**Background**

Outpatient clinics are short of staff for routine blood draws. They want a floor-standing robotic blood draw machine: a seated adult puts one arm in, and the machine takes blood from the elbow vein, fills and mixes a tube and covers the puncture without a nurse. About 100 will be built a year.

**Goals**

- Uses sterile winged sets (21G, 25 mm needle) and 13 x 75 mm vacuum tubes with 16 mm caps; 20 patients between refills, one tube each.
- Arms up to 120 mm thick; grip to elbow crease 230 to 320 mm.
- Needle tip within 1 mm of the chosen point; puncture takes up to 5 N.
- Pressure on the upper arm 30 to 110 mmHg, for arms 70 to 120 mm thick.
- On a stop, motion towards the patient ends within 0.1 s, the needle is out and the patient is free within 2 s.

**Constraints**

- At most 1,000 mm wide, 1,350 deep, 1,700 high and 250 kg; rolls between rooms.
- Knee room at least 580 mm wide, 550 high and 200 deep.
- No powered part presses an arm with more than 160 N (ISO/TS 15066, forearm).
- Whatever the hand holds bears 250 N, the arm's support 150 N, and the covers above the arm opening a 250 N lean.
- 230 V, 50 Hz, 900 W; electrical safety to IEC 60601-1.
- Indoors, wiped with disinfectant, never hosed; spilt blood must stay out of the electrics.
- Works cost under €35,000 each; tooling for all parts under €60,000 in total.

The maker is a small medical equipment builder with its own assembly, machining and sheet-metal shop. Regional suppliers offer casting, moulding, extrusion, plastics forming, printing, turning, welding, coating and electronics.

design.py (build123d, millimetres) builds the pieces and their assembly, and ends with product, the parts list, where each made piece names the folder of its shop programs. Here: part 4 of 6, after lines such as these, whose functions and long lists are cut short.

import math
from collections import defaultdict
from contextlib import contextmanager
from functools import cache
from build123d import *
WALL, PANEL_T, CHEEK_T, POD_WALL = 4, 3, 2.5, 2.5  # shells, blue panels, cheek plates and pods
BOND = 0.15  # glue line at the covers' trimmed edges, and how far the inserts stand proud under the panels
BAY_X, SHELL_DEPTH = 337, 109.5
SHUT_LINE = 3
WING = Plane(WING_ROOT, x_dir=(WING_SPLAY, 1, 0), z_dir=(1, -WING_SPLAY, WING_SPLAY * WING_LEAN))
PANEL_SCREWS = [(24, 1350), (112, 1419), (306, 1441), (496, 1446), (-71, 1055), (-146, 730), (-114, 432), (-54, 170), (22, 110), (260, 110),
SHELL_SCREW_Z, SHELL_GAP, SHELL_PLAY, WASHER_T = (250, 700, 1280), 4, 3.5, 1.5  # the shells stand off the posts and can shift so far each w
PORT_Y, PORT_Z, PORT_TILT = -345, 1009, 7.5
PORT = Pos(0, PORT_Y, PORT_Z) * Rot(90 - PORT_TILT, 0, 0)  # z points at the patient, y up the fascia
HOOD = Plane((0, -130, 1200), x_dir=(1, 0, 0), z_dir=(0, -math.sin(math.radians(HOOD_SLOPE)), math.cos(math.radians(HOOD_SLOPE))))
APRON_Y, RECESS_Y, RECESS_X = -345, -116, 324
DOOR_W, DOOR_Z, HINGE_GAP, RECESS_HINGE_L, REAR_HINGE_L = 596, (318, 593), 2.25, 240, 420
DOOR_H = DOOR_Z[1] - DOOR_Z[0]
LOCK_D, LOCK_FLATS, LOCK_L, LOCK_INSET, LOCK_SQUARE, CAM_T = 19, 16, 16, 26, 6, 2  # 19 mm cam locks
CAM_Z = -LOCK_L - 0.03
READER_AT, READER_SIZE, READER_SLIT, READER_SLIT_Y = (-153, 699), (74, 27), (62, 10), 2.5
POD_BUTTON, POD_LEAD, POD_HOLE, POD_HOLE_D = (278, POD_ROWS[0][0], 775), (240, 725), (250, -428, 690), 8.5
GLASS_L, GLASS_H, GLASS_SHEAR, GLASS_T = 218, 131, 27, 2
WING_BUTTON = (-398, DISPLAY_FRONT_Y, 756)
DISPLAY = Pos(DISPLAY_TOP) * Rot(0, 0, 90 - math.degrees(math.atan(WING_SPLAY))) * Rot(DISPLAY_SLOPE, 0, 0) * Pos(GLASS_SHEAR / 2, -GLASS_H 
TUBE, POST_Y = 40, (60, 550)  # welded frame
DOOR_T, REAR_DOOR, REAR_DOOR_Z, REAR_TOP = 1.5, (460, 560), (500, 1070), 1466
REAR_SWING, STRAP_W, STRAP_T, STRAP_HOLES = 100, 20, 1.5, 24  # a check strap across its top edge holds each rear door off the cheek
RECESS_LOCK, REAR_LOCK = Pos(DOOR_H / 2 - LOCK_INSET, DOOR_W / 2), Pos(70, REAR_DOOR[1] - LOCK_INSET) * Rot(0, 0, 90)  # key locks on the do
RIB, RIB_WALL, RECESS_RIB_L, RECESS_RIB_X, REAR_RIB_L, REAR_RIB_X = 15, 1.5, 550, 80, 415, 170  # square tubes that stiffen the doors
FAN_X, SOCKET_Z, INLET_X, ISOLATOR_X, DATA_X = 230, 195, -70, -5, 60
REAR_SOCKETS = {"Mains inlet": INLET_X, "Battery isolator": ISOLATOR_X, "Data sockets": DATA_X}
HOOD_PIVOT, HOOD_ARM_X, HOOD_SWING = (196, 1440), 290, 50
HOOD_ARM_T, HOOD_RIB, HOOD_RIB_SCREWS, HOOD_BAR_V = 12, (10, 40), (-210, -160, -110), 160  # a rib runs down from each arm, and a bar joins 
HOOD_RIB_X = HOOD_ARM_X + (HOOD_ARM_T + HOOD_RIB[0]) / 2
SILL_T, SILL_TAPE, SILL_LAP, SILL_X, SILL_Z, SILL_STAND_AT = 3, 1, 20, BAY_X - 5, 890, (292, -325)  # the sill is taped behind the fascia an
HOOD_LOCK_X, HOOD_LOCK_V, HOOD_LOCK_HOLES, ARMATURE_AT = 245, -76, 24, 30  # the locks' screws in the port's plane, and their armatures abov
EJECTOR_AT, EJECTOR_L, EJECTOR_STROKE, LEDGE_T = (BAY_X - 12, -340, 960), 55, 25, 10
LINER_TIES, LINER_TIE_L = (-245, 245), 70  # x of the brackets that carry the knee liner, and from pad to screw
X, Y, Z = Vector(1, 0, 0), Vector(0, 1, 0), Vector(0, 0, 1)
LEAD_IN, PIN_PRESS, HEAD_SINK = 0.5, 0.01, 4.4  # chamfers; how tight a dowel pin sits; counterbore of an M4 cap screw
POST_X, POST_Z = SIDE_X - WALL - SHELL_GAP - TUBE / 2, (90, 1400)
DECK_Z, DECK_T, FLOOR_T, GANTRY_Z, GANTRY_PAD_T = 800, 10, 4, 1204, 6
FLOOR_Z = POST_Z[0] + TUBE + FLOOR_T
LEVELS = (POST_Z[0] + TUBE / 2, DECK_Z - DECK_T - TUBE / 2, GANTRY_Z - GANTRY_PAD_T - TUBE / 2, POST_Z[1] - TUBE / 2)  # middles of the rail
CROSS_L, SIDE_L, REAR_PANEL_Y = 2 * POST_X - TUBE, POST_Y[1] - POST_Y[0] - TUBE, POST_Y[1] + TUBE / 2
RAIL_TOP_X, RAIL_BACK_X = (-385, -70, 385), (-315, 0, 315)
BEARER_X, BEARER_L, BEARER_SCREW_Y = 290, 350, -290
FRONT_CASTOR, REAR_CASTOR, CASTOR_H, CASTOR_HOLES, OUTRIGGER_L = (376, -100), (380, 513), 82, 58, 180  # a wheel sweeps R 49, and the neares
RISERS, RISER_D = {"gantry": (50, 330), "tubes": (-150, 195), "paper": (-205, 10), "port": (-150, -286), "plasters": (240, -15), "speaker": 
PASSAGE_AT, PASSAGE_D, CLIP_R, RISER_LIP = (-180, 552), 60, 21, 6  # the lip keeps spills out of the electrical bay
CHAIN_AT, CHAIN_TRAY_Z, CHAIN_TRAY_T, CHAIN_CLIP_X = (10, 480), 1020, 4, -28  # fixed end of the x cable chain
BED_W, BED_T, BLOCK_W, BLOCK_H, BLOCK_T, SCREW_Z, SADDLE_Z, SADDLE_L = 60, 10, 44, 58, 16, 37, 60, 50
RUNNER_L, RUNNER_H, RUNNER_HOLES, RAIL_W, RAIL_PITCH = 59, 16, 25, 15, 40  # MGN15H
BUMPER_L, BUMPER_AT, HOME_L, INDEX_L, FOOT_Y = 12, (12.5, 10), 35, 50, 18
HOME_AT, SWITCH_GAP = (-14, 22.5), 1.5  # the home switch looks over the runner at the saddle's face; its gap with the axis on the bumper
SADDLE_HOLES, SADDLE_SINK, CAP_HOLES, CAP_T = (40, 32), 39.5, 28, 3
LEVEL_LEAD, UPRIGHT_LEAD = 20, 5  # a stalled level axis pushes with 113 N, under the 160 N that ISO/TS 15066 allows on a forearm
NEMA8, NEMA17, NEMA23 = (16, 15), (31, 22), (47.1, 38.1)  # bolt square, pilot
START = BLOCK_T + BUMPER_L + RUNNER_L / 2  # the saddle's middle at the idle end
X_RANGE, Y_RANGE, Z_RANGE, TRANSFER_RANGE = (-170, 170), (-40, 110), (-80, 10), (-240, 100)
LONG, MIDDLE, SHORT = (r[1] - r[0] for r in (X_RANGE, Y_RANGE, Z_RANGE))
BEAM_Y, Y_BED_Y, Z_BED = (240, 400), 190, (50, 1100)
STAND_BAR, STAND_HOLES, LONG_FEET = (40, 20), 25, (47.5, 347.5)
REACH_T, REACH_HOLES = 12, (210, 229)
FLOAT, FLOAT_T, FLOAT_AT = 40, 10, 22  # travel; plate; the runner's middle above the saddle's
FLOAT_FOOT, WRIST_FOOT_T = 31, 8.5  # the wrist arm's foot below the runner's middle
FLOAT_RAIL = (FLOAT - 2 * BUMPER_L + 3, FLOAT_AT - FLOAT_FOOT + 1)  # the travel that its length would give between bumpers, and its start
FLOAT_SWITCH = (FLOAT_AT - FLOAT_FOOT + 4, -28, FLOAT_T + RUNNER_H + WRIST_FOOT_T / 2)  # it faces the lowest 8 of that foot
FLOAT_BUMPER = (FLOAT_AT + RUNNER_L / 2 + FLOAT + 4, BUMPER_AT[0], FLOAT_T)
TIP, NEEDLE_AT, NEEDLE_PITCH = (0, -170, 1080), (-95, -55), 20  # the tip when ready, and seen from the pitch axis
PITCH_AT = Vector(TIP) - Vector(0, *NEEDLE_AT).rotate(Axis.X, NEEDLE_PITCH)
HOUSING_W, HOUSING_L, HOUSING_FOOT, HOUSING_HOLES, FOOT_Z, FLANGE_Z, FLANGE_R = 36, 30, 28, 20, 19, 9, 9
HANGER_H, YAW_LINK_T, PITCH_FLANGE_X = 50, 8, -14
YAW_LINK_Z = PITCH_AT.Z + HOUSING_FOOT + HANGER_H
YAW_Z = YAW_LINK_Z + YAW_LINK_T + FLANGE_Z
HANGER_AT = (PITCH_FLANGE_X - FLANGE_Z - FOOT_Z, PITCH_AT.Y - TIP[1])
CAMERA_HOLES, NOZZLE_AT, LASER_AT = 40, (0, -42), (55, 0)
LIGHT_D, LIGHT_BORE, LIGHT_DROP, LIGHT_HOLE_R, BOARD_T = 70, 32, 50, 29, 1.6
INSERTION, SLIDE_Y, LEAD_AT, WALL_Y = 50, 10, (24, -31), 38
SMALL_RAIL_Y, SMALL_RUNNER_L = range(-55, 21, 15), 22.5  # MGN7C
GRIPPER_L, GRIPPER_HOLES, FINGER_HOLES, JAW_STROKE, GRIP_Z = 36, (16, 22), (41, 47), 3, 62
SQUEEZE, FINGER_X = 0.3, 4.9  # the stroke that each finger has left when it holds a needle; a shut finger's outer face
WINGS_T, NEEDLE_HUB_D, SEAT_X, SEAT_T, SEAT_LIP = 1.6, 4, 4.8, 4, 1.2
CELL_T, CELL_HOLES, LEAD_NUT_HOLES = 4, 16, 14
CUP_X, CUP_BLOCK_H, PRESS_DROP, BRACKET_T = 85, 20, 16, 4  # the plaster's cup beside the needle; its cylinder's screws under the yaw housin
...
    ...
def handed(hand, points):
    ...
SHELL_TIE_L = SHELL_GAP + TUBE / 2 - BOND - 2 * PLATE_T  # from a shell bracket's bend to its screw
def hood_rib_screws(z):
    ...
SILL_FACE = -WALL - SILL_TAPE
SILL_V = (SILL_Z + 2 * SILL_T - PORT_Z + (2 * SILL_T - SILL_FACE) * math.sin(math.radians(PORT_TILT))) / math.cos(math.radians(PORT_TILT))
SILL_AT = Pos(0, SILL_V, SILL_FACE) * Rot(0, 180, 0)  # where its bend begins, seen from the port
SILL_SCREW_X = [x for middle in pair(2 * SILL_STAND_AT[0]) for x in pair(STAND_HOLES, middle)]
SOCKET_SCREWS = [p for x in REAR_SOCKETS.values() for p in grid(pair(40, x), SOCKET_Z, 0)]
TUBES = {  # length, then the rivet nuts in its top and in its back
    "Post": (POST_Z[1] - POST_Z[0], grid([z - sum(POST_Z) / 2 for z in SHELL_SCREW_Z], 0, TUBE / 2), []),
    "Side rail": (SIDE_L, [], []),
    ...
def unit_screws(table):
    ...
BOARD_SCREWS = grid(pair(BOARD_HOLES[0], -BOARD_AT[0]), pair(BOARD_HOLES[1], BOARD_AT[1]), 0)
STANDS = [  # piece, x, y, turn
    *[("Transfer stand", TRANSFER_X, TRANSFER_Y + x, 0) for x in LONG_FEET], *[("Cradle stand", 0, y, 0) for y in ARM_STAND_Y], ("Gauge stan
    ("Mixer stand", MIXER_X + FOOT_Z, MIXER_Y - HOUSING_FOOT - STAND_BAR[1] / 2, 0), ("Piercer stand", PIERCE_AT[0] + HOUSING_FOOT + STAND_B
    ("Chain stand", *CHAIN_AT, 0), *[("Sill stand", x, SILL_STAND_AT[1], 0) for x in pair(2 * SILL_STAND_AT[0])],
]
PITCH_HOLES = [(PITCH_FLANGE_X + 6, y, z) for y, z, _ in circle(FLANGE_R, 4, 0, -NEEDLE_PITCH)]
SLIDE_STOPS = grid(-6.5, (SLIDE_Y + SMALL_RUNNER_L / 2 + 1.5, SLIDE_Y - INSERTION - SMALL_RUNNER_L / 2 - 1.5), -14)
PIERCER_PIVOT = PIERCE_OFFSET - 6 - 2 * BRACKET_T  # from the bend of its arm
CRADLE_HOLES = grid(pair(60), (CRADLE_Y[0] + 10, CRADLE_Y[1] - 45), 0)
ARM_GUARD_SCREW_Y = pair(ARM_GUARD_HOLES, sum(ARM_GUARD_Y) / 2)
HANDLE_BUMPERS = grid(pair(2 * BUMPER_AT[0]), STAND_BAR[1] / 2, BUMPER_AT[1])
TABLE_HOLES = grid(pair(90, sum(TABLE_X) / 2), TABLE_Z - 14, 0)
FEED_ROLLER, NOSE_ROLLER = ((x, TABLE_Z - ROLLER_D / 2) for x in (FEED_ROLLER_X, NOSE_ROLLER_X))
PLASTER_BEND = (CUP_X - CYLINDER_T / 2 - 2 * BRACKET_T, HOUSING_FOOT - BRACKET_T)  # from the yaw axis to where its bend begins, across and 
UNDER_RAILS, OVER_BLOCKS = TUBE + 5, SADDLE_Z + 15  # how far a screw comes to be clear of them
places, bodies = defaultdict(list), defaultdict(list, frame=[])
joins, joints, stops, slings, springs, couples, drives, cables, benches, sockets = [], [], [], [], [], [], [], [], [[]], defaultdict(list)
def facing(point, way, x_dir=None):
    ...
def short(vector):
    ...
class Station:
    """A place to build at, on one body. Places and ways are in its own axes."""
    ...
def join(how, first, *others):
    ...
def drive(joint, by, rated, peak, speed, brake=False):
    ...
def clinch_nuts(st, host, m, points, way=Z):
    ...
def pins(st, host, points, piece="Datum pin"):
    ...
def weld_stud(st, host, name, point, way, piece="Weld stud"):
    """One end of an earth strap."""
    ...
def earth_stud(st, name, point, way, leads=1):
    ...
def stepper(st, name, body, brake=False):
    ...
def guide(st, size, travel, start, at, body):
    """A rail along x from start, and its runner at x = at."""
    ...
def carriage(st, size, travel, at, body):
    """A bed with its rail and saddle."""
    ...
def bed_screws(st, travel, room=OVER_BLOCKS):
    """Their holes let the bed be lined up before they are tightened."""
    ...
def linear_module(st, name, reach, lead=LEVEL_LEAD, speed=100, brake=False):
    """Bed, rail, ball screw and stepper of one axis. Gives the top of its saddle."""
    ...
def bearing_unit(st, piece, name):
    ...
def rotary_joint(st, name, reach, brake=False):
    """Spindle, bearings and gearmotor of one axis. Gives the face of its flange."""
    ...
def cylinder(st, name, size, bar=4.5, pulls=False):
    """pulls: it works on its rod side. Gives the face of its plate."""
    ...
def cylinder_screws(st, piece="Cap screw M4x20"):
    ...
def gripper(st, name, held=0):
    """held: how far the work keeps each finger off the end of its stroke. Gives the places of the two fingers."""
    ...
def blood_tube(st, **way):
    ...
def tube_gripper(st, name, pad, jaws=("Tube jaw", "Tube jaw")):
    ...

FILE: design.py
def feed_motor(st, name):
    """On the back of a side plate; z points from the plate to the web."""
    motor = stepper(st.sub(Pos(0, 0, -FEED_T)), name, name)
    st.screws("Cap screw M3x12", grid(pair(NEMA17[0]), pair(NEMA17[0]), 0))
    st.joint(name, "hinge")
    drive(name, motor, 0.3, 0.4, 180)


def reel_feed(st, name, plate, roll):
    """A side plate with a braked supply reel and a driven drum."""
    st.put(plate)
    at = st.sub(Pos(*FEED_DRUM))
    feed_motor(at, name)
    at.put("Drum", Pos(0, 0, 4), travel=15, body=name)
    at.put("Set screw M4x12", facing((0, 14, 10), Y), Y, 18, name)
    at = st.sub(Pos(*FEED_REEL))
    with at.aside(name + " reel", Z, 12):
        at.put("Axle")
        washer = at.put("Wave washer", Pos(0, 0, AXLE_L - 0.6), -Z, 92)
        hub = at.put("Reel hub", way=-Z, travel=92, body=name + " reel")
        join("press", at.put(roll, Pos(0, 0, 5), Z, 85, name + " reel"), hub)
    at.joint(name + " reel", "hinge", holds_by=[washer, hub])


def paper_feed(st):
    """Two like spindles, each borne at both ends: the fresh roll runs free, and a dog drives the one that takes the used paper."""
    drum, reel = st.sub(Pos(*PAPER_DRUM) * Rot(0, 0, 90)), st.sub(Pos(*PAPER_REEL))
    with st.aside("paper unit", Z, 60):
        pins(reel, st.put("Paper plate"), [(0, 0, -FEED_T)], "Paper pin")
        feed_motor(drum, "paper")
        dog = drum.sub(Pos(0, 0, DOG_Z[0]), "paper")
        with dog.aside("paper dog unit", Z, 15):
            pins(dog, dog.put("Paper dog"), grid(pair(2 * DOG_PIN_R), 0, 2))
        drum.put("Set screw M4x12", facing((0, 14, sum(DOG_Z) / 2), Y), Y, 18, "paper")
    st.screws("Cap screw M4x20", grid(PAPER_FEET, -DECK_T, -FEED_T / 2), -Y, extra=UNDER_RAILS)
    drum.put("Paper spindle", Pos(0, 0, PAPER_SPINDLE_Z), travel=6, body="paper")
    with reel.aside("paper reel", Z, 6):
        hub = reel.put("Paper spindle", Pos(0, 0, PAPER_SPINDLE_Z), body="paper reel")
        join("press", reel.put("Paper roll", Pos(0, 0, PAPER_START), Z, PAPER_STAND_Z, "paper reel"), hub)
    reel.joint("paper reel", "hinge")
    for x in pair(2 * PAPER_X):
        st.put("Paper stand", Pos(x, 0, PAPER_STAND_Z), path=[[0, -12, 0], [0, 0, 90], [0, 50, 0], [0, 0, 200]])
        st.screws("Cap screw M4x20", grid(pair(PAPER_STAND_HOLES, x), -DECK_T, PAPER_STAND_Z + FEED_T / 2), -Y, extra=UNDER_RAILS)


def web(st, piece, start=5):
    benches[-1].append({"put": [st.copy(piece, Pos(0, 0, start))], "in_place": "wound"})
    return benches[-1][-1]["put"][0]


def tape_feed(st, name, plate, roll, tape, sensor, **rollers):
    with st.aside(name + " unit", Y, 20):
        reel_feed(st, name, plate, roll)
        for roller, place in rollers.items():
            at, body = st.sub(Pos(*place)), f"{name} {roller}"
            with at.aside(body, Z, 12):
                at.put("Axle")
                at.put("Roller", Pos(0, 0, 0.1), -Z, 92, body)
            at.joint(body, "hinge")
        table = st.put("Peel plate", facing((sum(TABLE_X) / 2, TABLE_Z, 4), -Y, X), travel=10)
        st.screws("Button screw M4x8", [(x, y, 2) for x, y, _ in TABLE_HOLES])
        st.put(sensor, facing((*FEED_SENSOR, -FEED_T), -Z), -Z, 55)
        strip = web(st, tape)
        join("rests", strip, table)  # it comes off its roll, and its end is taped to the drum
    st.socket(name + " sensor", (*FEED_SENSOR, -FEED_T - 12), -Z)
    st.screws("Cap screw M4x20", grid(FEED_FEET, -DECK_T, -FEED_T / 2), -Y, extra=UNDER_RAILS)
    return strip


def needle_set(st, belt):
    """Twin needle, hose and vein needle are one sterile set; the origin is the twin needle's hub. Both needles lie across the belt, which bends freely between them."""
    twin, vein = st.sub(facing((0, 0, 0), Y, -X)), st.sub(facing((-SET_SPAN, -29, 0), -Y, X))
    sheath, _ = st.fit([twin.copy("Twin sheath", Pos(0, 0, TWIN_HUB[1])), twin.copy("Twin needle")], Z, 15)
    join("glue", belt, sheath, vein.put("Needle sheath", Pos(0, 0, -25), Y, 15))
    join("glue", vein.put("Needle", way=-Z, travel=SHEATH_L), belt)  # a dot that peels off
    coil = [(Vector(-SET_SPAN / 2, 17, 6 - k / 2) + Y.rotate(Axis.Z, 90 * k) * 14, -X.rotate(Axis.Z, 90 * k)) for k in range(13)]
    way = [((0, TWIN_HUB[0], 0), -Y), ((7, TWIN_HUB[0] - 8, 0), X), ((14, TWIN_HUB[0], 0), Y), ((14, 21, 2), Y), ((4, 31, 5), -X), *coil,
           ((8 - SET_SPAN, 31, 0), -X), ((-SET_SPAN, 23, 0), -Y), ((-SET_SPAN, 18, 0), -Y)]
    cables.append({"d": 2, "finish": "white plastic", "through": [["frame", short(st.point(*p)), short(w)] for p, w in way]})


def door(st, name, kind, reach, lock_at, ribs, how, host, swing, stud_x=0):
    """A door on its piano hinge along x, with a key lock; z points out of the cabinet. ribs: the x of those that run out from the hinge, and the y of those across their ends."""
    lock, key = st.sub(lock_at, name), name + " lock"
    with st.aside(name + " unit", -Z, 10):
        fixed, leaf = st.fit([st.copy(kind + " door hinge"), st.copy(kind + " door leaf", body=name)])
        panel = st.put(kind + " door", travel=10, body=name)
        grillage = st.sub(Pos(0, reach / 2, -DOOR_T - RIB / 2), name)
        spars = grillage.fit([grillage.copy(kind + " door rib", Pos(x, 0) * Rot(0, 0, 90)) for x in ribs[0]], -Z, 10)
        join("weld", panel, *spars)  # short TIG stitches
        for y in ribs[1]:
            join("weld", grillage.put(kind + " door rib", Pos(0, y), -Z, 20), panel, *spars)
        weld_stud(st.sub(body=name), panel, name, (stud_x, DOOR_EARTH, -DOOR_T), -Z)
        barrel = lock.fit([lock.copy("Lock barrel"), lock.copy("Lock plug", body=key)], Z, 20)
        lock.put("Barrel nut", Pos(0, 0, -DOOR_T - 3), -Z, 20)
        lock.put(kind + " cam", way=-Z, travel=20, body=key)
        lock.screws("Button screw M4x6", [(0, 0, CAM_Z - CAM_T)], -Z, key)
    magnet = st.put(kind + " catch", Pos(0, reach + SHUT_LINE / 2), -Z, 10)
    join(how, fixed, host)
    join("weld", leaf, panel)  # spot welds
    join("glue", magnet, host)
    lock.joint(key, "hinge", range=[0, 90], holds_by=barrel)
    st.joint(name, "hinge", X, range=[0, swing], holds_by=[magnet, panel], after={key: 90})


def check_strap(st, name):
    slings.append([st.put("Door strap", way=-Z, travel=20), st.body, name])
    for x, body in zip(pair(STRAP_HOLES), (name, st.body)):
        st.screws("Button screw M4x8", [(x, 0, DOOR_T)], Z, body)
        st.put("Strap nut", facing((x, 0, -STRAP_T), -Z), -Z, 6, body)


def build_frame(world):
    cross = [("Cross rail", y, z) for z in LEVELS[:2] for y in POST_Y] + [("Cross rail", POST_Y[1], LEVELS[3]), ("Hinge rail", HOOD_PIVOT[0], LEVELS[3])]
    cross += [("Gantry beam", y, LEVELS[2]) for y in BEAM_Y]
    sides, rails = [], {}
    for hand in (1, -1):
        with world.aside("right side frame" if hand > 0 else "left side frame", X * hand):
            front = world.put("Post", facing((hand * POST_X, POST_Y[0], sum(POST_Z) / 2), Y, Z))
            ties = world.fit([world.copy("Side rail", Pos(hand * POST_X, sum(POST_Y) / 2, z) * Rot(0, 0, 90)) for z in LEVELS], Y)
            rear = world.put("Post", facing((hand * POST_X, POST_Y[1], sum(POST_Z) / 2), -Y, Z), Y)
        join("weld", front, *ties)  # MIG
        join("weld", rear, *ties)
        sides.append(dict(zip((*POST_Y, *LEVELS), (front, rear, *ties))))
        if hand > 0:
            rails = {(y, z): world.copy(piece, Pos(0, y, z)) for piece, y, z in cross}
            world.fit(list(rails.values()), -X)
    for (y, z), rail in rails.items():
        join("weld", rail, *(side[y if y in POST_Y else z] for side in sides))
    bearers = [world.copy("Deck bearer", Pos(x, POST_Y[0] - (TUBE + BEARER_L) / 2, LEVELS[1]) * Rot(0, 0, 90)) for x in pair(2 * BEARER_X)]
    join("weld", rails[POST_Y[0], LEVELS[1]], *world.fit(bearers, -Y))
    for y in BEAM_Y:
        join("weld", world.put("Gantry pad", Pos(X_RANGE[0] - START, y, GANTRY_Z - GANTRY_PAD_T)), rails[y, LEVELS[2]])
    feet = []
    for hand in (1, -1):
        (x, y), rear = handed(hand, (FRONT_CASTOR, REAR_CASTOR))
        outrigger = world.put("Outrigger", Pos(x, POST_Y[0] - (TUBE + OUTRIGGER_L) / 2, LEVELS[0]) * Rot(0, 0, 90), -Y)
        join("weld", outrigger, rails[POST_Y[0], LEVELS[0]])
        feet += [(world.sub(Pos(x, y)), [outrigger]), (world.sub(Pos(rear) * Rot(0, 0, 180)), [rails[POST_Y[1], LEVELS[0]], sides[hand < 0][LEVELS[0]]])]
    for foot, hosts in feet:
        join("weld", foot.put("Castor plate", Pos(0, 0, CASTOR_H), -Z), *hosts)
    for name, z in EARTH_Z.items():
        hand, y = (1, POST_Y[0]) if name == "recess door" else (-1, POST_Y[1])
        weld_stud(world, sides[hand < 0][y], name, (hand * (POST_X - TUBE / 2), y, z), -X * hand)
    for side, hand, name in zip(sides, (1, -1), ("Right panel", "Left panel")):
        weld_stud(world, side[POST_Y[1]], name, (hand * POST_X, POST_Y[1] - TUBE / 2, PANEL_EARTH_AT[1]), -Y)
    for piece, (_, *faces) in TUBES.items():
        for k, place in enumerate(places[piece], 1):
            for points, way in zip(faces, (Z, Y)):
                if points:
                    joins.extend([nut, f"{piece}-{k}", "stake"] for nut in Station(place).screws("Rivet nut", points, way))
    for foot, _ in feet:
        foot.put("Castor", way=-Z)
        foot.screws("Cap screw M6x12", grid(pair(CASTOR_HOLES), pair(CASTOR_HOLES), CASTOR_H - 5), -Z)
    world.put("Floor", Pos(0, 0, FLOOR_Z - FLOOR_T), Y, 640)
    world.screws("Button screw M4x12", grid(RAIL_TOP_X, POST_Y, FLOOR_Z))
    wall = world.sub(facing((0, PLATE_Y, 0), Y, -X))
    with wall.aside("electrical plate unit", path=[[0, 6, 0], [0, 0, 1300]]):
        plate = wall.put("Electrical plate", Pos(0, FLOOR_Z + 2 * PLATE_T))
        clinch_nuts(wall, plate, 4, handed(-1, unit_screws(ON_PLATE)), -Z)
        clinch_nuts(wall, plate, 4, grid(SHELF_HOLES, SHELF_SCREW_Z, PLATE_T))
        clinch_nuts(wall, plate, 3, BOARD_SCREWS, -Z)
    join("snap", wall.put("Plate grommet", Pos(-PASSAGE_AT[0], PASSAGE_AT[1], PLATE_T), travel=8), plate)
    world.screws("Button screw M4x6", grid(RAIL_BACK_X, PLATE_Y + 2 * PLATE_T + 14, FLOOR_Z + PLATE_T))
    world.screws("Button screw M4x10", grid(RAIL_BACK_X, PLATE_Y + PLATE_T, LEVELS[1]), Y, extra=40)
    deck = world.put("Deck", Pos(0, 0, DECK_Z - DECK_T), -Y, 900)
    for at in RISERS.values():
        join("snap", world.put("Deck grommet", Pos(*at, DECK_Z), travel=16), deck)
    earth_stud(world, "deck", (*DECK_EARTH_AT, DECK_Z - DECK_T), -Z)
    world.screws("Cap screw M4x20", grid(RAIL_TOP_X, POST_Y, DECK_Z) + grid(pair(2 * BEARER_X), BEARER_SCREW_Y, DECK_Z))
    for piece, x, y, turn in STANDS:
        at = world.sub(Pos(x, y, DECK_Z) * Rot(0, 0, turn))
        at.put(piece)
        at.screws("Cap screw M4x20", grid(pair(STAND_HOLES), 0, -DECK_T), -Z, extra=UNDER_RAILS)

def build_tube_handling(deck):
    store = deck.sub(Pos(*STORE_AT, HOUSING_L))
    with store.aside("store bearing"):
        bearing_unit(store, "Store spindle", "store")
    store.screws("Cap screw M3x40", grid(pair(CAP_HOLES), pair(CAP_HOLES), CAP_T), extra=15)
    motor_at = deck.sub(facing((STORE_AT[0] + STORE_BELT, STORE_AT[1], 0), -Z, X))
    motor = motor_at.fit([motor_at.copy("Store stepper"), motor_at.copy("Store rotor", body="store rotor")], -Z)
    motor_at.screws("Cap screw M4x12", grid(pair(NEMA23[0]), pair(NEMA23[0]), -5), -Z)
    motor_at.socket("store", (0, 33.5, -70), Y)
    pulleys = []
    for piece, x, body, screw, r in (("Large pulley", 0, "store", "Set screw M4x6", 10.99), ("Small pulley", STORE_BELT, "store rotor", "Set screw M3x4", 6.675)):
        at = deck.sub(facing((STORE_AT[0] + x, STORE_AT[1], -12), -Z, X), body)
        pulleys.append(at.put(piece, travel=UNDER_RAILS))
        at.put(screw, facing((0, r, 4), Y), Y, 10)
    belt = deck.copy("Belt", Pos(*STORE_AT, -27.5))
    benches[-1].append({"put": [belt], "in_place": "wound"})
    under = deck.sub(facing((*STORE_AT, -DECK_T), -Z, X))
    under.put("Belt guard", travel=UNDER_RAILS)
    under.screws("Button screw M4x10", [(x, y, 3) for x, y, _ in GUARD_HOLES], extra=UNDER_RAILS)
    deck.put("Index switch", Pos(STORE_AT[0], STORE_AT[1] + INDEX_R, HOUSING_L + FLANGE_Z - 1.5), travel=15)
    deck.put("Lock nut", Pos(STORE_AT[0], STORE_AT[1] + INDEX_R))
    deck.socket("store home", (STORE_AT[0], STORE_AT[1] + INDEX_R, HOUSING_L + FLANGE_Z - 1.5 - INDEX_L), -Z)
    table = store.sub(Pos(0, 0, FLANGE_Z), "store")
    with table.aside("store table"):
        disc = table.put("Store disc")
        pins(table, disc, MAGAZINE_PINS, "Magazine pin")
    table.screws("Cap screw M3x8", circle(FLANGE_R, 4, DISC_T))
    magazine = table.put("Tube magazine", Pos(0, 0, DISC_T))
    join("rests", magazine, disc)
    for point in circle(STORE_R, STORE_TUBES, DISC_T + MAGAZINE_FLOOR, -90)[1:]:
        join("rests", blood_tube(table.sub(Pos(point)), travel=MAGAZINE_T), magazine)
    store.joint("store", "hinge")
    motor_at.joint("store rotor", "hinge", -Z)
    couples.append({"follows": "store rotor", "drive": "store", "between": pulleys[::-1], "belt": belt})
    drive("store", motor, 3, 4, 90)  # what the belt bears

    deck.put("Tube stop", Pos(STORE_AT[0], MIXER_Y))
    deck.screws("Cap screw M4x20", grid(STORE_AT[0], pair(TUBE_STOP_HOLES, MIXER_Y), -DECK_T), -Z, extra=UNDER_RAILS)
    deck.put("Level sensor", Pos(LEVEL_X, MIXER_Y) * Rot(0, 0, 90))
    deck.screws("Button screw M4x8", grid(LEVEL_X, pair(LEVEL_HOLES, MIXER_Y), 2), extra=125)
    deck.socket("level", (LEVEL_X, MIXER_Y + 10, 30), Y)

    flank = grid(pair(HOUSING_HOLES), HOUSING_FOOT + STAND_BAR[1], -FOOT_Z)
    mixer = deck.sub(facing((MIXER_X, MIXER_Y, MIXER_Z - DECK_Z), -X, -Z))
    with mixer.aside("mixer unit", -X, 80):
        tube_gripper(rotary_joint(mixer, "mixer", [-180, 0]), "mixer grip", "Tube pad", ("Tube jaw", "Stripper jaw"))  # it centres the tube in y, as the lift's has in x
    mixer.screws("Cap screw M4x30", flank, Y)
    blood_tube(deck.sub(Pos(STORE_AT[0], MIXER_Y, TUBE_Z - DECK_Z), "mixer"), path=[[-15, 0, 0], [0, 0, 90]])

    piercer = deck.sub(facing(Vector(PIERCE_AT) - Z * DECK_Z, -Y, -Z))
    with piercer.aside("piercer unit", -X, 60):
        arm = rotary_joint(piercer, "pierce", [0, 90]).sub(Rot(0, 0, 180))
        arm.put("Piercer arm", Pos(0, -PIERCER_PIVOT), travel=10)
        arm.screws("Cap screw M3x8", circle(FLANGE_R, 4, BRACKET_T))
        hand = arm.sub(facing((PIERCE_R - TWIN_GRIP_Z, -PIERCE_OFFSET, PIERCE_REACH), X, -Z))
        fingers = gripper(hand, "pierce grip", SQUEEZE)
        for side in fingers:
            side.put("Piercer jaw", facing((FINGER_X, 0, 0), X, Y), X, 8)
            side.screws("Cap screw M2x8", grid(FINGER_X + PIERCER_JAW_T, 0, FINGER_HOLES), X)
        fingers[0].screws("Hose barb", [(FINGER_X + PIERCER_JAW_T, 0, TWIN_GRIP_Z)], X)
    piercer.screws("Cap screw M4x30", flank, Y)
    fingers[0].socket("suction", (FINGER_X + PIERCER_JAW_T + 8, 0, TWIN_GRIP_Z), X)
    twin = hand.sub(facing((0, 0, TWIN_GRIP_Z), Y, -X))
    twin.put("Twin needle", way=Y, travel=10)
    twin.socket("blood", (0, 0, TWIN_HUB[0]), -Z)

    transfer = deck.sub(Pos(TRANSFER_X, TRANSFER_Y, TRANSFER_Z - DECK_Z) * Rot(0, 0, 90))
    with transfer.aside("transfer module", -X, 800):
        saddle = linear_module(transfer, "transfer", TRANSFER_RANGE)
        saddle.put("Lift bracket")
        saddle.screws("Sunk screw M4x16", grid(pair(SADDLE_HOLES[0]), pair(SADDLE_HOLES[1]), 10))
    bed_screws(transfer, LONG, SADDLE_Z + 3)
    lift = saddle.sub(facing((0, TRANSFER_X - STORE_AT[0], 5 + CYLINDER_HOLE_Z), -Z, X))
    with lift.aside("tube lift unit", Y):
        plate = cylinder(lift, "tube lift", "Long", pulls=True)
        tube_gripper(plate, "tube grip", "Cap pad")
    cylinder_screws(lift)


def build_feeders(deck):
    chute = deck.sub(Pos(*CHUTE_AT))
    with chute.aside("waste chute", Z, 210):
        join("weld", chute.put("Chute", Pos(0, 0, CHUTE_Z[0] - DECK_Z)), chute.put("Chute flange", travel=205))  # TIG
    chute.screws("Button screw M4x8", grid(pair(CHUTE_HOLES), 0, 2))
    paper = deck.sub(facing((0, PAPER_FEED_Y, 0), -Y, X))
    paper_feed(paper)
    for y in TRAY_Y:
        join("rests", deck.put("Drip tray", Pos(0, y)), "Deck-1")
    rest = deck.sub(Pos(0, 0, ARM_BED_Z - DECK_Z))
    with rest.aside("arm bed unit", path=[[0, 0, 20], [0, 6, 0], [0, 0, 195]]):
        rest.put("Arm bed")
        for x in pair(2 * ARM_GUARD_X):
            rest.put("Arm guard", facing((x, 0, 0), X, Y), travel=10)
            rest.screws("Cap screw M4x30", grid(x, ARM_GUARD_SCREW_Y, -ARM_BED_T), -Z)
        rest.screws("Short spring post", [(SPRING_X, SPRING_Y[0], -ARM_BED_T)], -Z)
    for y in ARM_STAND_Y:
        rest.screws("Sunk screw M4x30", grid(pair(STAND_HOLES), y, 0), extra=200)
    cradle = rest.put("Cradle", path=[[0, 0, 5], [0, 50, 0], [0, 0, 160]])
    for holes, out in ((CRADLE_HOLES[::2], -450), (CRADLE_HOLES[1::2], 450)):  # the front pair comes in from the left, the rear pair from the right, clear of the paper roll
        rest.screws("Cap screw M4x30", [(x, y, -ARM_BED_T) for x, y, _ in holes], -Z, path=[[0, 0, -31], [out, 0, 0]])
    lie = Pos(0, PAD_Y - PAD_L, CRADLE_AXIS) * Rot(0, 0, 90) * Rot(-PAD_ANGLE / 2, 0, 0) * Pos(0, 0, -CRADLE_R - PAD_T)
    join("rests", rest.put("Cradle pad", lie), cradle)
    join("rests", web(paper, "Arm paper", PAPER_START), cradle)  # its end is taped to the spindle
    guide(rest.sub(Rot(0, 0, 90)), "Short", SHORT, HANDLE_RAIL_Y, HANDLE_Y, "handle")
    for y, turn, end in zip(HANDLE_STOP_Y, (0, 180), ("near", "far")):
        stop = rest.sub(Pos(0, y) * Rot(0, 0, turn))
        with stop.aside(end + " handle stop"):
            stop.put("Handle stop")
            stop.screws("Bumper", HANDLE_BUMPERS, Y)
        stop.screws("Sunk screw M4x25", grid(pair(HANDLE_STOP_HOLES), 0, HANDLE_STOP_H))
    handle = rest.sub(Pos(0, HANDLE_Y, RUNNER_H), "handle")
    with handle.aside("handle unit"):
        handle.put("Handle foot", Pos(0, KEEPER_Y - 2 * HANDLE_FOOT_T) * Rot(0, 0, 180))
        handle.put("Magnet keeper", facing((0, KEEPER_Y, KEEPER_Z), Y, X), Y, 10)
        handle.screws("Button screw M4x10", [(0, KEEPER_Y - HANDLE_FOOT_T, KEEPER_Z)], -Y)
        grip = handle.put("Handle", Pos(0, 0, HANDLE_FOOT_T))
        handle.screws("Sunk screw M6x16", [(0, 0, 0)], -Z)
        join("glue", handle.put("Grip switch", Pos(0, 0, HANDLE_FOOT_T), Y, 10), grip)
        handle.screws("Long spring post", [(SPRING_X, SPRING_Y[1] - HANDLE_Y, 0)], -Z)
    handle.screws("Cap screw M3x8", grid(pair(RUNNER_HOLES), pair(RUNNER_HOLES), HANDLE_FOOT_T))
    handle.socket("grip", (0, HANDLE_D / 2 + 2.5, HANDLE_FOOT_T + 11), Y)
    front, rear = ((SPRING_X, y, -ARM_BED_T - SPRING_DROP) for y in pair(SPRING_L, sum(SPRING_Y) / 2))
    springs.append({"copy": rest.put("Handle spring", facing(front, Y), -X, 15), "from": ["frame", short(rest.point(*front))], "to": ["handle", short(rest.point(*rear))]})
    rest.joint("handle", "slide", Y, (0, HANDLE_Y, RUNNER_H), range=[0, SHORT], holds_by="hand")  # gripped and pushed home, it starts the cycle and the magnet holds it
    post = rest.sub(Pos(0, MAGNET_STAND_Y))
    with post.aside("handle magnet"):
        post.put("Magnet stand")
        post.put("Holding magnet", facing((0, -STAND_BAR[1] / 2, RUNNER_H + KEEPER_Z), -Y, X), -Y)
        post.screws("Cap screw M5x30", [(0, STAND_BAR[1] / 2, RUNNER_H + KEEPER_Z)], Y)
    post.screws("Cap screw M4x30", grid(pair(STAND_HOLES), 0, -ARM_BED_T), -Z)
    for name, y in (("magnet", -15), ("handle home", -24)):
        post.socket(name, (MAGNET_D / 2, y, RUNNER_H + KEEPER_Z), X)

    belt = tape_feed(deck.sub(facing((0, NEEDLE_FEED_Y, 0), Y, -X)), "needle feed", "Needle plate", "Needle roll", "Needle belt", "Fibre sensor", roller=FEED_ROLLER, nose=NOSE_ROLLER)
    for x in (SET_X - SET_PITCH, SET_X):
        needle_set(deck.sub(Pos(x, SET_Y, TABLE_Z + WEB_T + NEEDLE_HUB_D / 2)), belt)
    tape = tape_feed(deck.sub(facing((0, PLASTER_FEED_Y, 0), -Y, X)), "plaster feed", "Feed plate", "Plaster roll", "Plaster tape", "Plaster sensor", roller=FEED_ROLLER)
    for x in range(TABLE_X[0] + 10, TABLE_X[1], 30):
        join("glue", deck.put("Plaster", Pos(x, PLASTER_FEED_Y - 5 - WEB_W / 2, TABLE_Z + WEB_T), -Y, WEB_W), tape)

    deck.put("Gauge block", Pos(*GAUGE_AT, GAUGE_Z - DECK_Z))
    deck.screws("Sunk screw M4x16", grid(GAUGE_AT[0], pair(STAND_HOLES, GAUGE_AT[1]), GAUGE_Z - DECK_Z + 8))
    for piece, at, pitch in (("Tube scanner", SCANNER_AT, 56), ("Speaker", SPEAKER_AT, 76)):
        deck.put(piece, Pos(*at))
        deck.screws("Button screw M4x8", grid(pair(pitch, at[0]), at[1], 2), extra=110)
    deck.socket("scanner", (SCANNER_AT[0], SCANNER_AT[1] - 15, 40), -Y)
    deck.socket("speaker", (*SPEAKER_AT, 28), Z)


def build_port(world):
    port = world.sub(PORT)
    strap = port.sub(Pos(0, 0, -STAND_W - STAND_T - CYLINDER_T / 2), "tourniquet")
    with world.aside("port stand unit", Z, 45):
        world.put("Port stand", STAND_AT)
        with port.aside("lined ring", Z, 10):
            join("glue", port.put("Fixing ring", Pos(0, 0, -STAND_W)), port.put("Port lining", Pos(0, 0, -STAND_W), -Z, 30))
        port.screws("Button screw M4x12", circle(RING_HOLE_R, 3, -STAND_W - STAND_T, 90), -Z)
        puller = strap.sub(facing((0, TOURNIQUET_V, 0), -Y, -X), "frame")
        plate = cylinder(puller, "tourniquet", "Tourniquet", TOURNIQUET_BAR)  # the band meets an arm 70 thick after 76 of its stroke, one of 120 after 14
        cylinder_screws(puller, "Cap screw M4x16")
        plate.put("Tourniquet yoke", travel=10)
        plate.screws("Sunk screw M3x10", grid(pair(2 * FLANGE_R), 0, 4))
        strap.fit([strap.copy(piece, Pos(0, 0, -BAND_SHIFT)) for piece in ("Tourniquet strap", "Band tube")], -Z, 20)
        plate.screws("Sunk screw M4x12", grid(pair(2 * BAND_R), BAND_SHIFT, 4))
        for hand, piece in ((-1, "Light grid sender"), (1, "Light grid receiver")):
            world.put("Port gusset", facing((hand * GUSSET_X, PORT_Y, DECK_Z), X, Y), Y, 10)
            port.screws("Button screw M4x12", grid(hand * GUSSET_X, GUSSET_SCREWS, -STAND_W))
            eye = port.sub(Pos(hand * GRID_X, 0, -STAND_W))
            eye.put(piece, Rot(0, 0, 90 + 90 * hand), travel=10)
            eye.screws("Button screw M4x12", grid(0, pair(GRID_HOLES), -STAND_T), -Z)
            eye.socket("light grid", (hand * 6, 10 - GRID_L / 2, 30), X * hand)
    world.screws("Cap screw M4x20", grid(pair(2 * GUSSET_X), GUSSET_FEET, DECK_Z - DECK_T), -Z, extra=UNDER_RAILS)
    world.screws("Button screw M4x12", grid(pair(STAND_FEET[0]), STAND_FOOT_Y, DECK_Z + STAND_T))


def build_needle_head(link):
    """On the pitch link."""
    body = link.put("Pitch link", way=X, travel=10)
    link.screws("Cap screw M3x10", PITCH_HOLES, X)
    rail = link.sub(facing((0, 0, -20), -Z, Y))
    _, runner = rail.fit([rail.copy("Needle rail"), rail.copy("Needle runner", Pos(SLIDE_Y, 0), "insertion")], Z, 25)
    rail.screws("Cap screw M2x8", grid(SMALL_RAIL_Y[:4], 0, 2.5))
    rail.screws("Cap screw M2x8", grid(SMALL_RAIL_Y[4:], 0, 2.5), aside={runner: short(rail.way(X * -30))})
    pins(link, body, [(x, y, z - 11) for x, y, z in SLIDE_STOPS])  # the slide finds its zero on the rear one
    lead = link.sub(facing((LEAD_AT[0], WALL_Y, LEAD_AT[1]), -Y, -Z))
    motor = lead.fit([lead.copy("Needle stepper"), lead.copy("Needle rotor", body="lead screw")], -Z, 10)
    lead.screws("Cap screw M2x8", grid(pair(NEMA8[0]), pair(NEMA8[0]), 5))
    lead.socket("insertion", (0, 15, -24), Y)
    slide = link.sub(body="insertion")
    nut_at = slide.sub(facing((LEAD_AT[0], 16, LEAD_AT[1]), Y, X))
    with slide.aside("needle slide unit", -Y, 40):
        slide.put("Needle slide")
        nut_at.put("Load washer", travel=10)
        nut_at.screws("Cap screw M2x8", grid(pair(CELL_HOLES), 0, CELL_T))
        screw, nut = link.fit([lead.copy("Lead screw", body="lead screw"), nut_at.copy("Lead nut", Pos(0, 0, CELL_T))], Y, 70)
        nut_at.screws("Cap screw M2x6", grid(0, pair(LEAD_NUT_HOLES), CELL_T + 3))
    nut_at.socket("force", (CELL_HOLES / 2 + 1, -6, CELL_T / 2), -Y)
    join("glue", screw, motor[1])  # retaining compound
    slide.screws("Cap screw M2x5", grid(pair(12), pair(8, SLIDE_Y), -31), -Z)
    hand = slide.sub(facing((0, 14, -39), -Y, X))
    for side, jaw, sign in zip(gripper(hand, "needle clamp", SQUEEZE), ("Right jaw", "Left jaw"), (1, -1)):
        at = hand.sub(body=side.body)
        with at.aside(jaw.lower() + " unit", X * sign, 8):
            at.put(jaw)
            at.put("Needle seat", facing((sign * SEAT_X, -14, 76), -Y, X * sign), -Y, 8)
            at.screws("Sunk screw M2x8", [(sign * SEAT_X, -8, 76)], Y)
        side.screws("Cap screw M2x8", grid(FINGER_X + 4, 0, FINGER_HOLES), X)
    link.put("Needle", facing((0, *NEEDLE_AT), -Y, X), -Y, 22, "needle clamp")
    link.sub(body="needle clamp").socket("needle", (0, NEEDLE_AT[0] + 47, NEEDLE_AT[1]), Y)
    link.joint("insertion", "slide", -Y, (0, SLIDE_Y, -28), range=[0, INSERTION])
    lead.joint("lead screw", "hinge", -Z)
    couples.append({"follows": "lead screw", "drive": "insertion", "ratio": 180, "between": [screw, nut], "unit": True})
    drive("insertion", motor, 15, 28, 40)  # 10 N mm on a lead of 2 at 50 per cent


def build_head(yaw, link):
    """The yaw axis with the vein imager, the spray and the pitch axis."""
    rotary_joint(yaw, "yaw", [-TWIN_SLANT - 5, TWIN_SLANT + 5])
    link.put("Yaw link", way=-Z, travel=10)
    link.screws("Sunk screw M3x12", circle(FLANGE_R, 4, 0), -Z)
    below = link.sub(Rot(0, 180, 0))
    link.put("Camera", facing((0, 0, 0), -Z, X), -Z, 10)
    below.screws("Cap screw M3x8", grid(pair(CAMERA_HOLES), 0, 3))
    below.screws("Light spacer", circle(LIGHT_HOLE_R, 3, 0, 90))
    below.put("Light board", Pos(0, 0, LIGHT_DROP), travel=16)
    below.screws("Cap screw M3x6", circle(LIGHT_HOLE_R, 3, LIGHT_DROP + BOARD_T, 90))
    link.screws("Nozzle", [(*NOZZLE_AT, 0)], -Z)
    link.put("Laser", facing((*LASER_AT, 0), -Z, -X), -Z, 12)
    link.socket("camera", (-19, 9, -18), -X)
    below.socket("light", (*LIGHT_PLUG, LIGHT_DROP), -Z)
    link.socket("spray", (*NOZZLE_AT, 10), Z)
    link.socket("laser", (*LASER_AT, 10), Z)
    pitch = Station(facing(PITCH_AT + X * (PITCH_FLANGE_X - FLANGE_Z), X, Y), "yaw")
    pitch.put("Hanger", Pos(0, HOUSING_FOOT, -FOOT_Z), -Y, 10)
    with pitch.aside("pitch unit", -Y, 10):
        rotary_joint(pitch, "pitch", [-NEEDLE_PITCH, 45 - NEEDLE_PITCH], brake=True)
        build_needle_head(Station(Pos(PITCH_AT) * Rot(NEEDLE_PITCH, 0, 0), "pitch"))
    link.screws("Cap screw M4x65", grid(HANGER_AT[0], pair(HOUSING_HOLES, HANGER_AT[1]), YAW_LINK_T))


def build_plaster_press(press):
    """It rides beside the needle, so x, y and z bring it to the feeder and over any puncture."""
    with press.aside("plaster press unit", Y):
        plate = cylinder(press, "plaster press", "Press", PRESS_BAR)
        plate.put("Cup block", travel=10)
        plate.screws("Cap screw M3x25", grid(pair(2 * FLANGE_R), 0, CUP_BLOCK_H))
        plate.screws("Suction cup", [(0, 0, CUP_BLOCK_H)])
    cylinder_screws(press, "Cap screw M4x16")
    plate.socket("cup", (0, 5, CUP_BLOCK_H + 4), Y)


def build_float(saddle):
    """Gives the top of the runner that carries the head."""
    plate, (x, _, z), face = saddle.put("Float plate"), FLOAT_SWITCH, -HOUSING_W / 2 - SWITCH_GAP
    saddle.screws("Cap screw M4x12", grid(*map(pair, SADDLE_HOLES), FLOAT_T - HEAD_SINK), extra=30)
    guide(saddle.sub(Pos(0, 0, FLOAT_T)), "Float", *FLOAT_RAIL, FLOAT_AT, "head lift")
    bumper, = saddle.screws("Bumper", [FLOAT_BUMPER])
    saddle.put("Home switch", facing((x, face, z), Y), -Y, 12)
    saddle.put("Lock nut", facing(FLOAT_SWITCH, -Y), -Y, 30)
    saddle.socket("float switch", (x + 4, face + 2 - HOME_L, z), X)
    saddle.joint("head lift", "slide", X, (FLOAT_AT, 0, FLOAT_T + RUNNER_H), range=[0, FLOAT], holds_by="load")  # an arm under the head lifts it, and it falls back
    stops.extend({"joint": "head lift", "at": at, "between": between} for at, between in ((0, ["Wrist arm-1", plate]), (FLOAT, ["Float runner-1", bumper])))
    return saddle.sub(Pos(FLOAT_AT, 0, FLOAT_T + RUNNER_H), "head lift")


def build_positioner(world):
    master, follower = (world.sub(Pos(X_RANGE[0] - START, y, GANTRY_Z + BED_T)) for y in BEAM_Y)
    with master.aside("x module", Z, 30):
        linear_module(master, "x", X_RANGE)
    bed_screws(master, LONG)
    with follower.aside("x follower", Z, 30):
        carriage(follower, "Long", LONG, START - X_RANGE[0], "x")
    bed_screws(follower, LONG)  # clocked parallel from the first guide
    cross = world.sub(Pos(0, Y_BED_Y, Y_BED_Z) * Rot(0, 0, 90), "x")
    with cross.aside("y module", Z, 12):
        saddle = linear_module(cross, "y", Y_RANGE)
    bed_screws(cross, MIDDLE)
    saddle.put("Reach arm", way=-X, travel=130)
    saddle.screws("Sunk screw M4x20", grid(pair(SADDLE_HOLES[0]), pair(SADDLE_HOLES[1]), REACH_T))
    column = world.sub(facing((0, *Z_BED), -Y, Z), "y")
    with column.aside("z module", Z, 40):
        saddle = linear_module(column, "z", Z_RANGE, UPRIGHT_LEAD, 40, brake=True)
    bed_screws(column, SHORT)
    runner, head = build_float(saddle), world.sub(Pos(0, TIP[1], YAW_Z), "head lift")
    yaw = head.sub(facing((0, 0, 0), -Z, -X))
    with runner.aside("wrist", Z, 20):
        build_head(yaw, world.sub(Pos(0, TIP[1], YAW_LINK_Z), "yaw"))
        head.put("Plaster arm", facing((PLASTER_BEND[0], HOUSING_FOOT + BRACKET_T, FOOT_Z), -Y, Z), Y, 60)
        runner.put("Wrist arm", way=-Z, travel=150)
        yaw.screws("Cap screw M4x20", grid(pair(HOUSING_HOLES), HOUSING_FOOT + BRACKET_T + 8, -FOOT_Z), Y)
    runner.screws("Cap screw M3x12", grid(pair(RUNNER_HOLES), pair(RUNNER_HOLES), WRIST_FOOT_T), extra=25)
    build_plaster_press(head.sub(facing((CUP_X, 0, FOOT_Z - PRESS_DROP + CYLINDER_HOLE_Z), -Z, Y)))
    tray = world.sub(Pos(*CHAIN_AT, CHAIN_TRAY_Z))
    tray.put("Chain tray")
    tray.screws("Cap screw M4x12", grid(pair(STAND_HOLES), 0, CHAIN_TRAY_T))
    for body, foot, way, along in CLIPS:
        clip = world.sub(facing(foot, way, along), body)
        clip.put("Cable clip", travel=10)
        clip.screws("Button screw M4x8", [(0, 0, 2)], extra=2 * CLIP_R)


def build_electrics(world):
    plate = world.sub(facing((0, PLATE_Y + PLATE_T, 0), Y, -X))
    for base, table, hand, screw in ((plate, ON_PLATE, -1, "Button screw M4x8"), (world.sub(Pos(0, 0, FLOOR_Z)), ON_FLOOR, 1, "Button screw M4x6")):
        for piece, (points, pitch) in table.items():
            reach, half, height = TERMINALS[piece]
            for x, y in handed(hand, points):
                unit = base.put(piece, Pos(x, y), travel=180)
                base.screws(screw, grid(pair(pitch, x), y, 2), extra=180)
                for side, row in ((1, "a"), (-1, "b")):
                    for along in range(0, reach, 8):
                        base.socket(f"{unit} {row}", (x + hand * (along - reach / 2), y + side * half, height), Y * side)
    earth_stud(world, "mains", (*EARTH_AT, FLOOR_Z), Z)
    earth_stud(world, "units'", (*BONDING_AT, FLOOR_Z), Z, leads=4)
    board, holes = plate.sub(Pos(-BOARD_AT[0], BOARD_AT[1])), [pair(pitch) for pitch in BOARD_HOLES]
    board.screws("Board spacer", grid(*holes, 0))
    board.put("Power board", Pos(0, 0, 10))
    board.screws("Cap screw M3x6", grid(*holes, 10 + BOARD_T))
    for x in reversed(PLUG_X):
        board.socket("board a", (x, PLUG_Y, 10 + BOARD_T), Z)
        board.socket("board b", (x, -PLUG_Y, 10 + BOARD_T), Z)
    shelf = world.put("Shelf", facing((0, PLATE_Y - 2 * PLATE_T, SHELF_Z), -Z, X), -Y)
    world.screws("Button screw M4x8", grid(SHELF_HOLES, PLATE_Y - PLATE_T, SHELF_SCREW_Z), -Y)
    join("glue", world.put("Shelf nest", Pos(0, 0, SHELF_Z)), shelf)  # foam tape
    join("rests", world.put("Sharps bin", Pos(*CHUTE_AT, SHELF_Z), -Y, 200), shelf)
    join("rests", world.put("Bottle", Pos(*BOTTLE_AT, SHELF_Z), path=[[0, 0, NEST_T + 2], [0, -200, 0]]), shelf)
    for y in pair(16, BOTTLE_AT[1]):
        world.socket("bottle", (BOTTLE_AT[0], y, SHELF_Z + 210), Z)


def button(st, name, pod):
    """Its nut is bonded in the pod, so that it unscrews from the front."""
    join("glue", st.put("Button nut", Pos(0, 0, -POD_WALL - 3), -Z, 16), pod)
    st.put("Stop button", travel=25)
    st.socket(name, (0, 0, -18), -Z)

def build_covers(world):
    port, cheeks, flats, ties = world.sub(PORT), [], {}, []
    locks = [port.sub(Pos(x, HOOD_LOCK_V, SILL_FACE - SILL_T)) for x in pair(2 * HOOD_LOCK_X)]
    for x in LINER_TIES:
        for y, z, up in ((RECESS_Y, FLOOR_Z, 1), (APRON_Y, DECK_Z - DECK_T, -1)):
            tie = world.sub(facing((x, y + WALL + BOND + 2 * PLATE_T, z), Z * up, X * up))
            ties.append(tie.put("Liner bracket", way=-Y, travel=LINER_TIE_L + 10))
            tie.screws("Button screw M4x8", [(0, LINER_TIE_L - 2 * PLATE_T, PLATE_T)], extra=UNDER_RAILS + 10)
    for hand, side in ((1, "Right"), (-1, "Left")):
        rim = world.sub(side_plane(hand).location)
        flat = flats[hand] = rim.sub(Pos(0, 0, SHELL_DEPTH))
        pads = []
        for y, inward in zip(POST_Y, (1, -1)):
            for z in SHELL_SCREW_Z:
                tie = world.sub(facing((hand * POST_X, y + inward * TUBE / 2, z), Y * inward, Z * -hand * inward))
                pads.append(tie.put("Shell bracket", Pos(0, -SHELL_TIE_L), travel=10))
                tie.put("Wide washer", Pos(0, 0, PLATE_T), travel=30)
                tie.screws("Button screw M4x12", [(0, 0, PLATE_T + WASHER_T)], extra=30)
        with rim.aside(side.lower() + " side", Z, 130):
            shell = rim.put(side + " shell")
            join("press", shell, *flat.screws("Insert", [(y, z, BOND) for y, z in handed(hand, PANEL_SCREWS)]))
            cheeks.append(rim.put(side + " cheek", Pos(0, 0, -BOND), -Z, 10))
            join("glue", cheeks[-1], shell)
            if hand < 0:
                wing = world.sub(WING.location).put("Wing cover", Pos(0, 0, BOND), travel=20)
                join("glue", wing, shell)
        join("glue", shell, *pads)  # with the cheeks on gauge bars as wide as the roof; the screws are then snugged with threadlocker through the hatch
    with world.aside("knee unit", -Y, 260):
        liner = world.put("Knee liner")
        reader = world.sub(facing((READER_AT[0], APRON_Y + WALL, READER_AT[1]), -Y, X))
        bezel = reader.put("Reader window", travel=10)
        join("glue", bezel, reader.put("Reader pane", Pos(0, READER_SLIT_Y), travel=10))
        join("glue", liner, bezel, reader.put("Code reader", way=-Z, travel=10))
        hinge = world.sub(facing((DOOR_W / 2, RECESS_Y, sum(DOOR_Z) / 2), -Y, Z))
        door(hinge, "recess door", "Recess", DOOR_W, RECESS_LOCK, (pair(2 * RECESS_RIB_X), ()), "glue", liner, 97.5, DOOR_EARTH - DOOR_H / 2)
    hinge.socket("recess door switch", (0, DOOR_W + 12, -WALL - 10), -Z)
    join("glue", liner, *ties, *cheeks)  # its edges are scribed to the cheeks and sealed; the brackets carry it
    reader.socket("reader", (0, 0, -26), -Z)
    with port.aside("fascia unit", Z, 80):
        fascia = port.put("Fascia")
        join("glue", fascia, *port.fit([port.copy("Fascia boss", Pos(p)) for p in grid(pair(2 * BOSS_AT), pair(2 * BOSS_AT), -STAND_W)], -Z, 10))
        ring = port.put("Port ring", Pos(0, 0, 0.1), travel=10)
        join("glue", ring, fascia)
        join("glue", port.put("Port sleeve", travel=32), fascia, ring)
        tapes = port.fit([port.copy("Sill tape", Pos(x, SILL_V + 13, -WALL)) for x in pair(SILL_X + 100)], -Z, 10)
        join("glue", fascia, *tapes)
        join("glue", port.put("Hood sill", SILL_AT, -Z, STAND_W), *tapes)
        for lock in locks:
            lock.put("Hood lock", way=-Z, travel=10)
            lock.screws("Sunk screw M4x12", grid(pair(HOOD_LOCK_HOLES), 0, SILL_T))
            lock.socket("hood lock", (0, 6, -24), -Z)
    world.screws("Button screw M4x12", grid(SILL_SCREW_X, SILL_STAND_AT[1], SILL_Z + SILL_T))
    port.screws("Button screw M4x12", grid(pair(2 * BOSS_AT), pair(2 * BOSS_AT), -STAND_W - STAND_T), -Z, extra=22)
    with world.aside("button pod unit", -Y, 100):
        pod = world.put("Button pod")
        join("glue", pod, liner, cheeks[0])
        button(world.sub(facing(POD_BUTTON, -Y)), "right stop", pod)
    display = world.sub(DISPLAY)
    with world.aside("display unit", -Y, 260):
        pod = world.put("Display pod")
        button(world.sub(facing(WING_BUTTON, -Y)), "left stop", pod)
        with display.aside("screen unit", Z, 10):
            glass = display.put("Display glass", Pos(0, 0, -GLASS_T))
            join("glue", glass, display.put("Screen", Pos(0, 0, -GLASS_T), -Z, 10))
        join("glue", pod, liner, wing, glass)  # the glass on tape that peels off
    display.socket("screen", (0, 10, -GLASS_T - 5), -Z)
    back = world.sub(facing((0, REAR_PANEL_Y, 0), -Y, X))
    with back.aside("rear unit", -Z, 60):
        panel = back.put("Rear panel")
        clinch_nuts(back, panel, 3, SOCKET_SCREWS)
        weld_stud(back, panel, "rear panel", (RAIL_BACK_X[0], EARTH_Z["rear panel"], 0), Z)
        for z, name in zip(REAR_DOOR_Z, ("lower door", "upper door")):
            hinge = world.sub(facing((-REAR_DOOR[1] / 2, REAR_PANEL_Y + DOOR_T, z), Y, Z))
            door(hinge, name, "Rear", REAR_DOOR[1], REAR_LOCK, ((-REAR_RIB_X, 0, REAR_RIB_X), pair(REAR_RIB_L + RIB)), "weld", panel, REAR_SWING)
            check_strap(hinge.sub(Pos(REAR_DOOR[0] / 2, REAR_DOOR[1] / 2, -DOOR_T)), name)
            back.socket(name + " switch", (REAR_DOOR[1] / 2 + 12, z, 10), Z)
            hinge.put("Knob", Pos(0, REAR_DOOR[1] - 40), travel=10, body=name)
            hinge.screws("Button screw M4x8", [(0, REAR_DOOR[1] - 40, -DOOR_T)], -Z, name)
        for x in pair(2 * FAN_X):
            back.put("Fan", Pos(x, SOCKET_Z), travel=10)
            back.socket("fan", (x, SOCKET_Z + 46, 16), Y)
            back.screws("Button screw M4x10", grid(pair(82.5, x), pair(82.5, SOCKET_Z), -DOOR_T), -Z)
        for piece, x in REAR_SOCKETS.items():
            back.put(piece, facing((x, SOCKET_Z, -DOOR_T), -Z, X), -Z, 50)
            back.screws("Cap screw M3x6", grid(pair(40, x), SOCKET_Z, -DOOR_T - 2), -Z)
    back.screws("Button screw M4x10", grid(RAIL_BACK_X, (LEVELS[0], LEVELS[1], LEVELS[3]), -DOOR_T), -Z)
    for z in (-14, 0, 14):
        back.socket("inlet", (INLET_X, SOCKET_Z + z, 40 - DOOR_T), Z)
    for z in pair(24):
        back.socket("isolator", (ISOLATOR_X, SOCKET_Z + z, 40 - DOOR_T), Z)
    for z in (-11, 10):
        back.socket("data", (DATA_X + z / 2, SOCKET_Z + z, 28 - DOOR_T), Z)
    ejector = world.sub(facing(EJECTOR_AT, -Y, X))
    latch = ejector.fit([ejector.copy("Hood ejector"), ejector.copy("Ejector plunger", body="ejector")], -X)
    join("glue", latch[0], cheeks[0])
    ejector.joint("ejector", "slide", range=[0, EJECTOR_STROKE], holds_by=latch, after={"hood": 4})
    ejector.socket("ejector", (0, 0, -EJECTOR_L), -Z)
    arms = []
    for hand in (1, -1):
        hinge = world.sub(Pos(hand * (HOOD_ARM_X - HOOD_ARM_T / 2), *HOOD_PIVOT) * Rot(0, 0, 90 - 90 * hand))
        unit = hinge.fit([hinge.copy("Torque hinge"), hinge.copy("Hinge rotor", body="hood")], Z, 60)
        hinge.screws("Button screw M4x12", grid(-38, pair(20), POST_Z[1] - HOOD_PIVOT[1] + 4))
        arm = world.sub(facing((hand * HOOD_ARM_X, *HOOD_PIVOT), X, Y), "hood")
        with arm.aside("right hood arm" if hand > 0 else "left hood arm", Y, 60):
            arms += [arm.put("Hood arm"), arm.put("Hood rib", Pos(0, 0, hand * (HOOD_RIB_X - HOOD_ARM_X)), Z * hand, 10)]
            arm.screws("Button screw M4x20", hood_rib_screws(hand * (HOOD_ARM_T / 2 + HOOD_RIB[0])), Z * hand)
        hinge.screws("Cap screw M4x16", grid(HOOD_ARM_T, pair(18), 0), X, "hood")
    hood = world.sub(HOOD.location, "hood")
    with hood.aside("hood unit", Z, 100):
        skin = hood.put("Hood")
        join("glue", skin, hood.put("Hood window", travel=15), *arms)
        join("glue", port.put("Hood bar", facing((0, HOOD_BAR_V, -WALL - BOND), Y, X), -Z, 10, "hood"), skin, *arms[1::2])
        join("glue", skin, *(lock.put("Lock armature", Pos(0, ARMATURE_AT, SILL_T + SILL_TAPE - BOND), -Z, 10, "hood") for lock in locks))
    world.joint("hood", "hinge", -X, (0, *HOOD_PIVOT), range=[0, HOOD_SWING], holds_by=unit)  # its weight asks 14 N m of the two hinges; the ejector pushes its lower edge out for the hand
    ledges = [world.put("Roof ledge", facing((hand * (BAY_X - LEDGE_T / 2), 0, 0), X, Y), -X * hand, 15) for hand in (1, -1)]
    for ledge, cheek in zip(ledges, cheeks):
        join("glue", ledge, cheek)
    join("glue", world.put("Roof"), *ledges)
    for hand, side in ((1, "Right"), (-1, "Left")):
        with flats[hand].aside(side.lower() + " panel unit", Z, 15):
            cover = flats[hand].put(side + " panel", Pos(0, 0, BOND))
            weld_stud(flats[hand], cover, side + " panel", (hand * PANEL_EARTH_AT[0], PANEL_EARTH_AT[1], BOND), -Z, "Panel stud")
        flats[hand].screws("Sunk screw M3x6", [(y, z, BOND + PANEL_T) for y, z in handed(hand, PANEL_SCREWS)])


def build():
    """Every screw on a moving link, motor, pump or fan goes in with medium threadlocker."""
    world = Station()
    build_frame(world)
    build_tube_handling(world.sub(Pos(0, 0, DECK_Z)))
    build_port(world)
    build_feeders(world.sub(Pos(0, 0, DECK_Z)))
    build_positioner(world)
    build_electrics(world)
    build_covers(world)


# ---------------------------------------------------------------- cables and hoses
MOTOR, SERVO, DATA, SIGNAL = (5, "black rubber"), (4, "black rubber"), (4, "dark grey plastic"), (4, "grey plastic")
POWER, MAIN, CHAIN_D = (5, "#b03020 plastic"), (7, "#b03020 plastic"), 32  # 2 x 1 and 2 x 4 mm2
LIVE, NEUTRAL, EARTH, AIR, HOSE, BLOOD = (3, "#6b4226 plastic"), (3, "#2050c0 plastic"), (3, "#7ab800 plastic"), (4, "#3a8fd0 plastic"), (4, "white plastic"), (2, "#8a1020 plastic")
WAYS, LANE_PITCH, BEND = {"x": X, "y": Y, "z": Z}, 4.6, 4  # a bend's radius in diameters
LANES = sorted((Vector(i, j, i + j) * LANE_PITCH for i in range(-2, 3) for j in range(-2, 3)), key=lambda lane: lane.length)


def swept(corners, radius):
    """Points and directions of a run with rounded corners; a leg too short for its bends is run on the slant."""
    corners = [c for c, before in zip(corners, [None, *corners]) if before is None or (c - before).length > 0.01]
    while True:
        legs = [b - a for a, b in zip(corners, corners[1:])]
        backs = [0, *(radius * math.tan(math.radians(a.get_angle(b)) / 2) for a, b in zip(legs, legs[1:])), 0]
        spare = []
        for k in range(1, len(legs) - 1):
            if legs[k].length < backs[k] + backs[k + 1]:
                spare += [j for j in ((k, k + 1) if legs[k - 1].length > legs[k + 1].length else (k + 1, k)) if 1 < j < len(legs) - 1]
        spare += [k for k in range(1, len(legs)) if backs[k] < 0.01]
        if not spare:
            break
        del corners[spare[0]]
    points = []
    for k, leg in enumerate(legs):
        way, straight = leg.normalized(), leg.length - backs[k] - backs[k + 1]
        ends = [corners[k] + way * backs[k], corners[k + 1] - way * backs[k + 1]]
        points += [(p, way) for p in (ends if straight > 2 else ends[-1:] if k else ends[:1])]
    return points


class Lead:
    """A cable or hose, laid from a socket. In a loom each keeps a lane of its own."""

    def __init__(self, kind, socket, lanes=None):
        (self.d, self.finish), self.lane = kind, next(lanes) if lanes else Vector()
        body, point, way = sockets[socket].pop(0)
        self.runs = [(body, [point, point + way * (BEND * self.d + 1)])]

    def via(self, **moves):
        """On along each axis in turn."""
        corners = self.runs[-1][1]
        for axis, value in moves.items():
            corners.append(corners[-1] + WAYS[axis] * (value + (self.lane - corners[-1]).dot(WAYS[axis])))
        return self

    def to(self, *point):
        self.runs[-1][1].append(Vector(point) + self.lane)
        return self

    def alone(self):
        """Out of its loom."""
        self.lane = Vector()
        return self

    def loop(self, body, *point):
        """A free loop over a joint."""
        self.runs.append((body, [Vector(point) + self.lane]))
        return self

    def plug(self, socket, axes=""):
        body, point, way = sockets[socket].pop(0)
        near, self.lane = point + way * (BEND * self.d + 1), Vector()
        self.via(**{axis: near.dot(WAYS[axis]) for axis in axes})
        if body != self.runs[-1][0]:
            self.runs.append((body, []))
        self.runs[-1][1].extend([near, point])
        through = [[on, short(p), short(w)] for on, corners in self.runs for p, w in swept(corners, BEND * self.d)]
        cables.append({"d": self.d, "finish": self.finish, "through": through})


def riser(lead, name, z):
    return lead.via(y=RISERS[name][1], x=RISERS[name][0], z=DECK_Z - DECK_T).via(z=z)


def wire_earth():
    Lead(EARTH, "inlet").via(y=EARTH_AT[1]).plug("mains earth", "x")
    Lead(EARTH, "floor earth").via(x=-375).plug("units' earth", "yx")
    Lead(EARTH, "units' earth").via(z=FLOOR_Z + 50, y=310).plug("Transformer-1 b", "x")
    Lead(EARTH, "units' earth").via(z=332).plug("Power supply-1 a", "xy")
    Lead(EARTH, "units' earth").via(z=FLOOR_Z + 72, y=315).plug("Compressor-1 b", "x")
    Lead(EARTH, "deck earth").plug("deck earth", "xy")
    Lead(EARTH, "rear panel earth").via(x=-375, y=520).plug("rear panel earth", "x")
    Lead(EARTH, "recess door earth").via(z=500, y=-90, x=285).plug("recess door earth")  # its loop hangs along the hinge
    for name, z in zip(("lower door earth", "upper door earth"), REAR_DOOR_Z):
        Lead(EARTH, name).via(x=-350).to(-350, 545, z - 160).via(x=-REAR_DOOR[1] / 2).plug(name)
    for hand, name in ((1, "Right panel earth"), (-1, "Left panel earth")):
        Lead(EARTH, name).via(y=490, z=860).plug(name, "yxz")  # with slack to lift the panel off
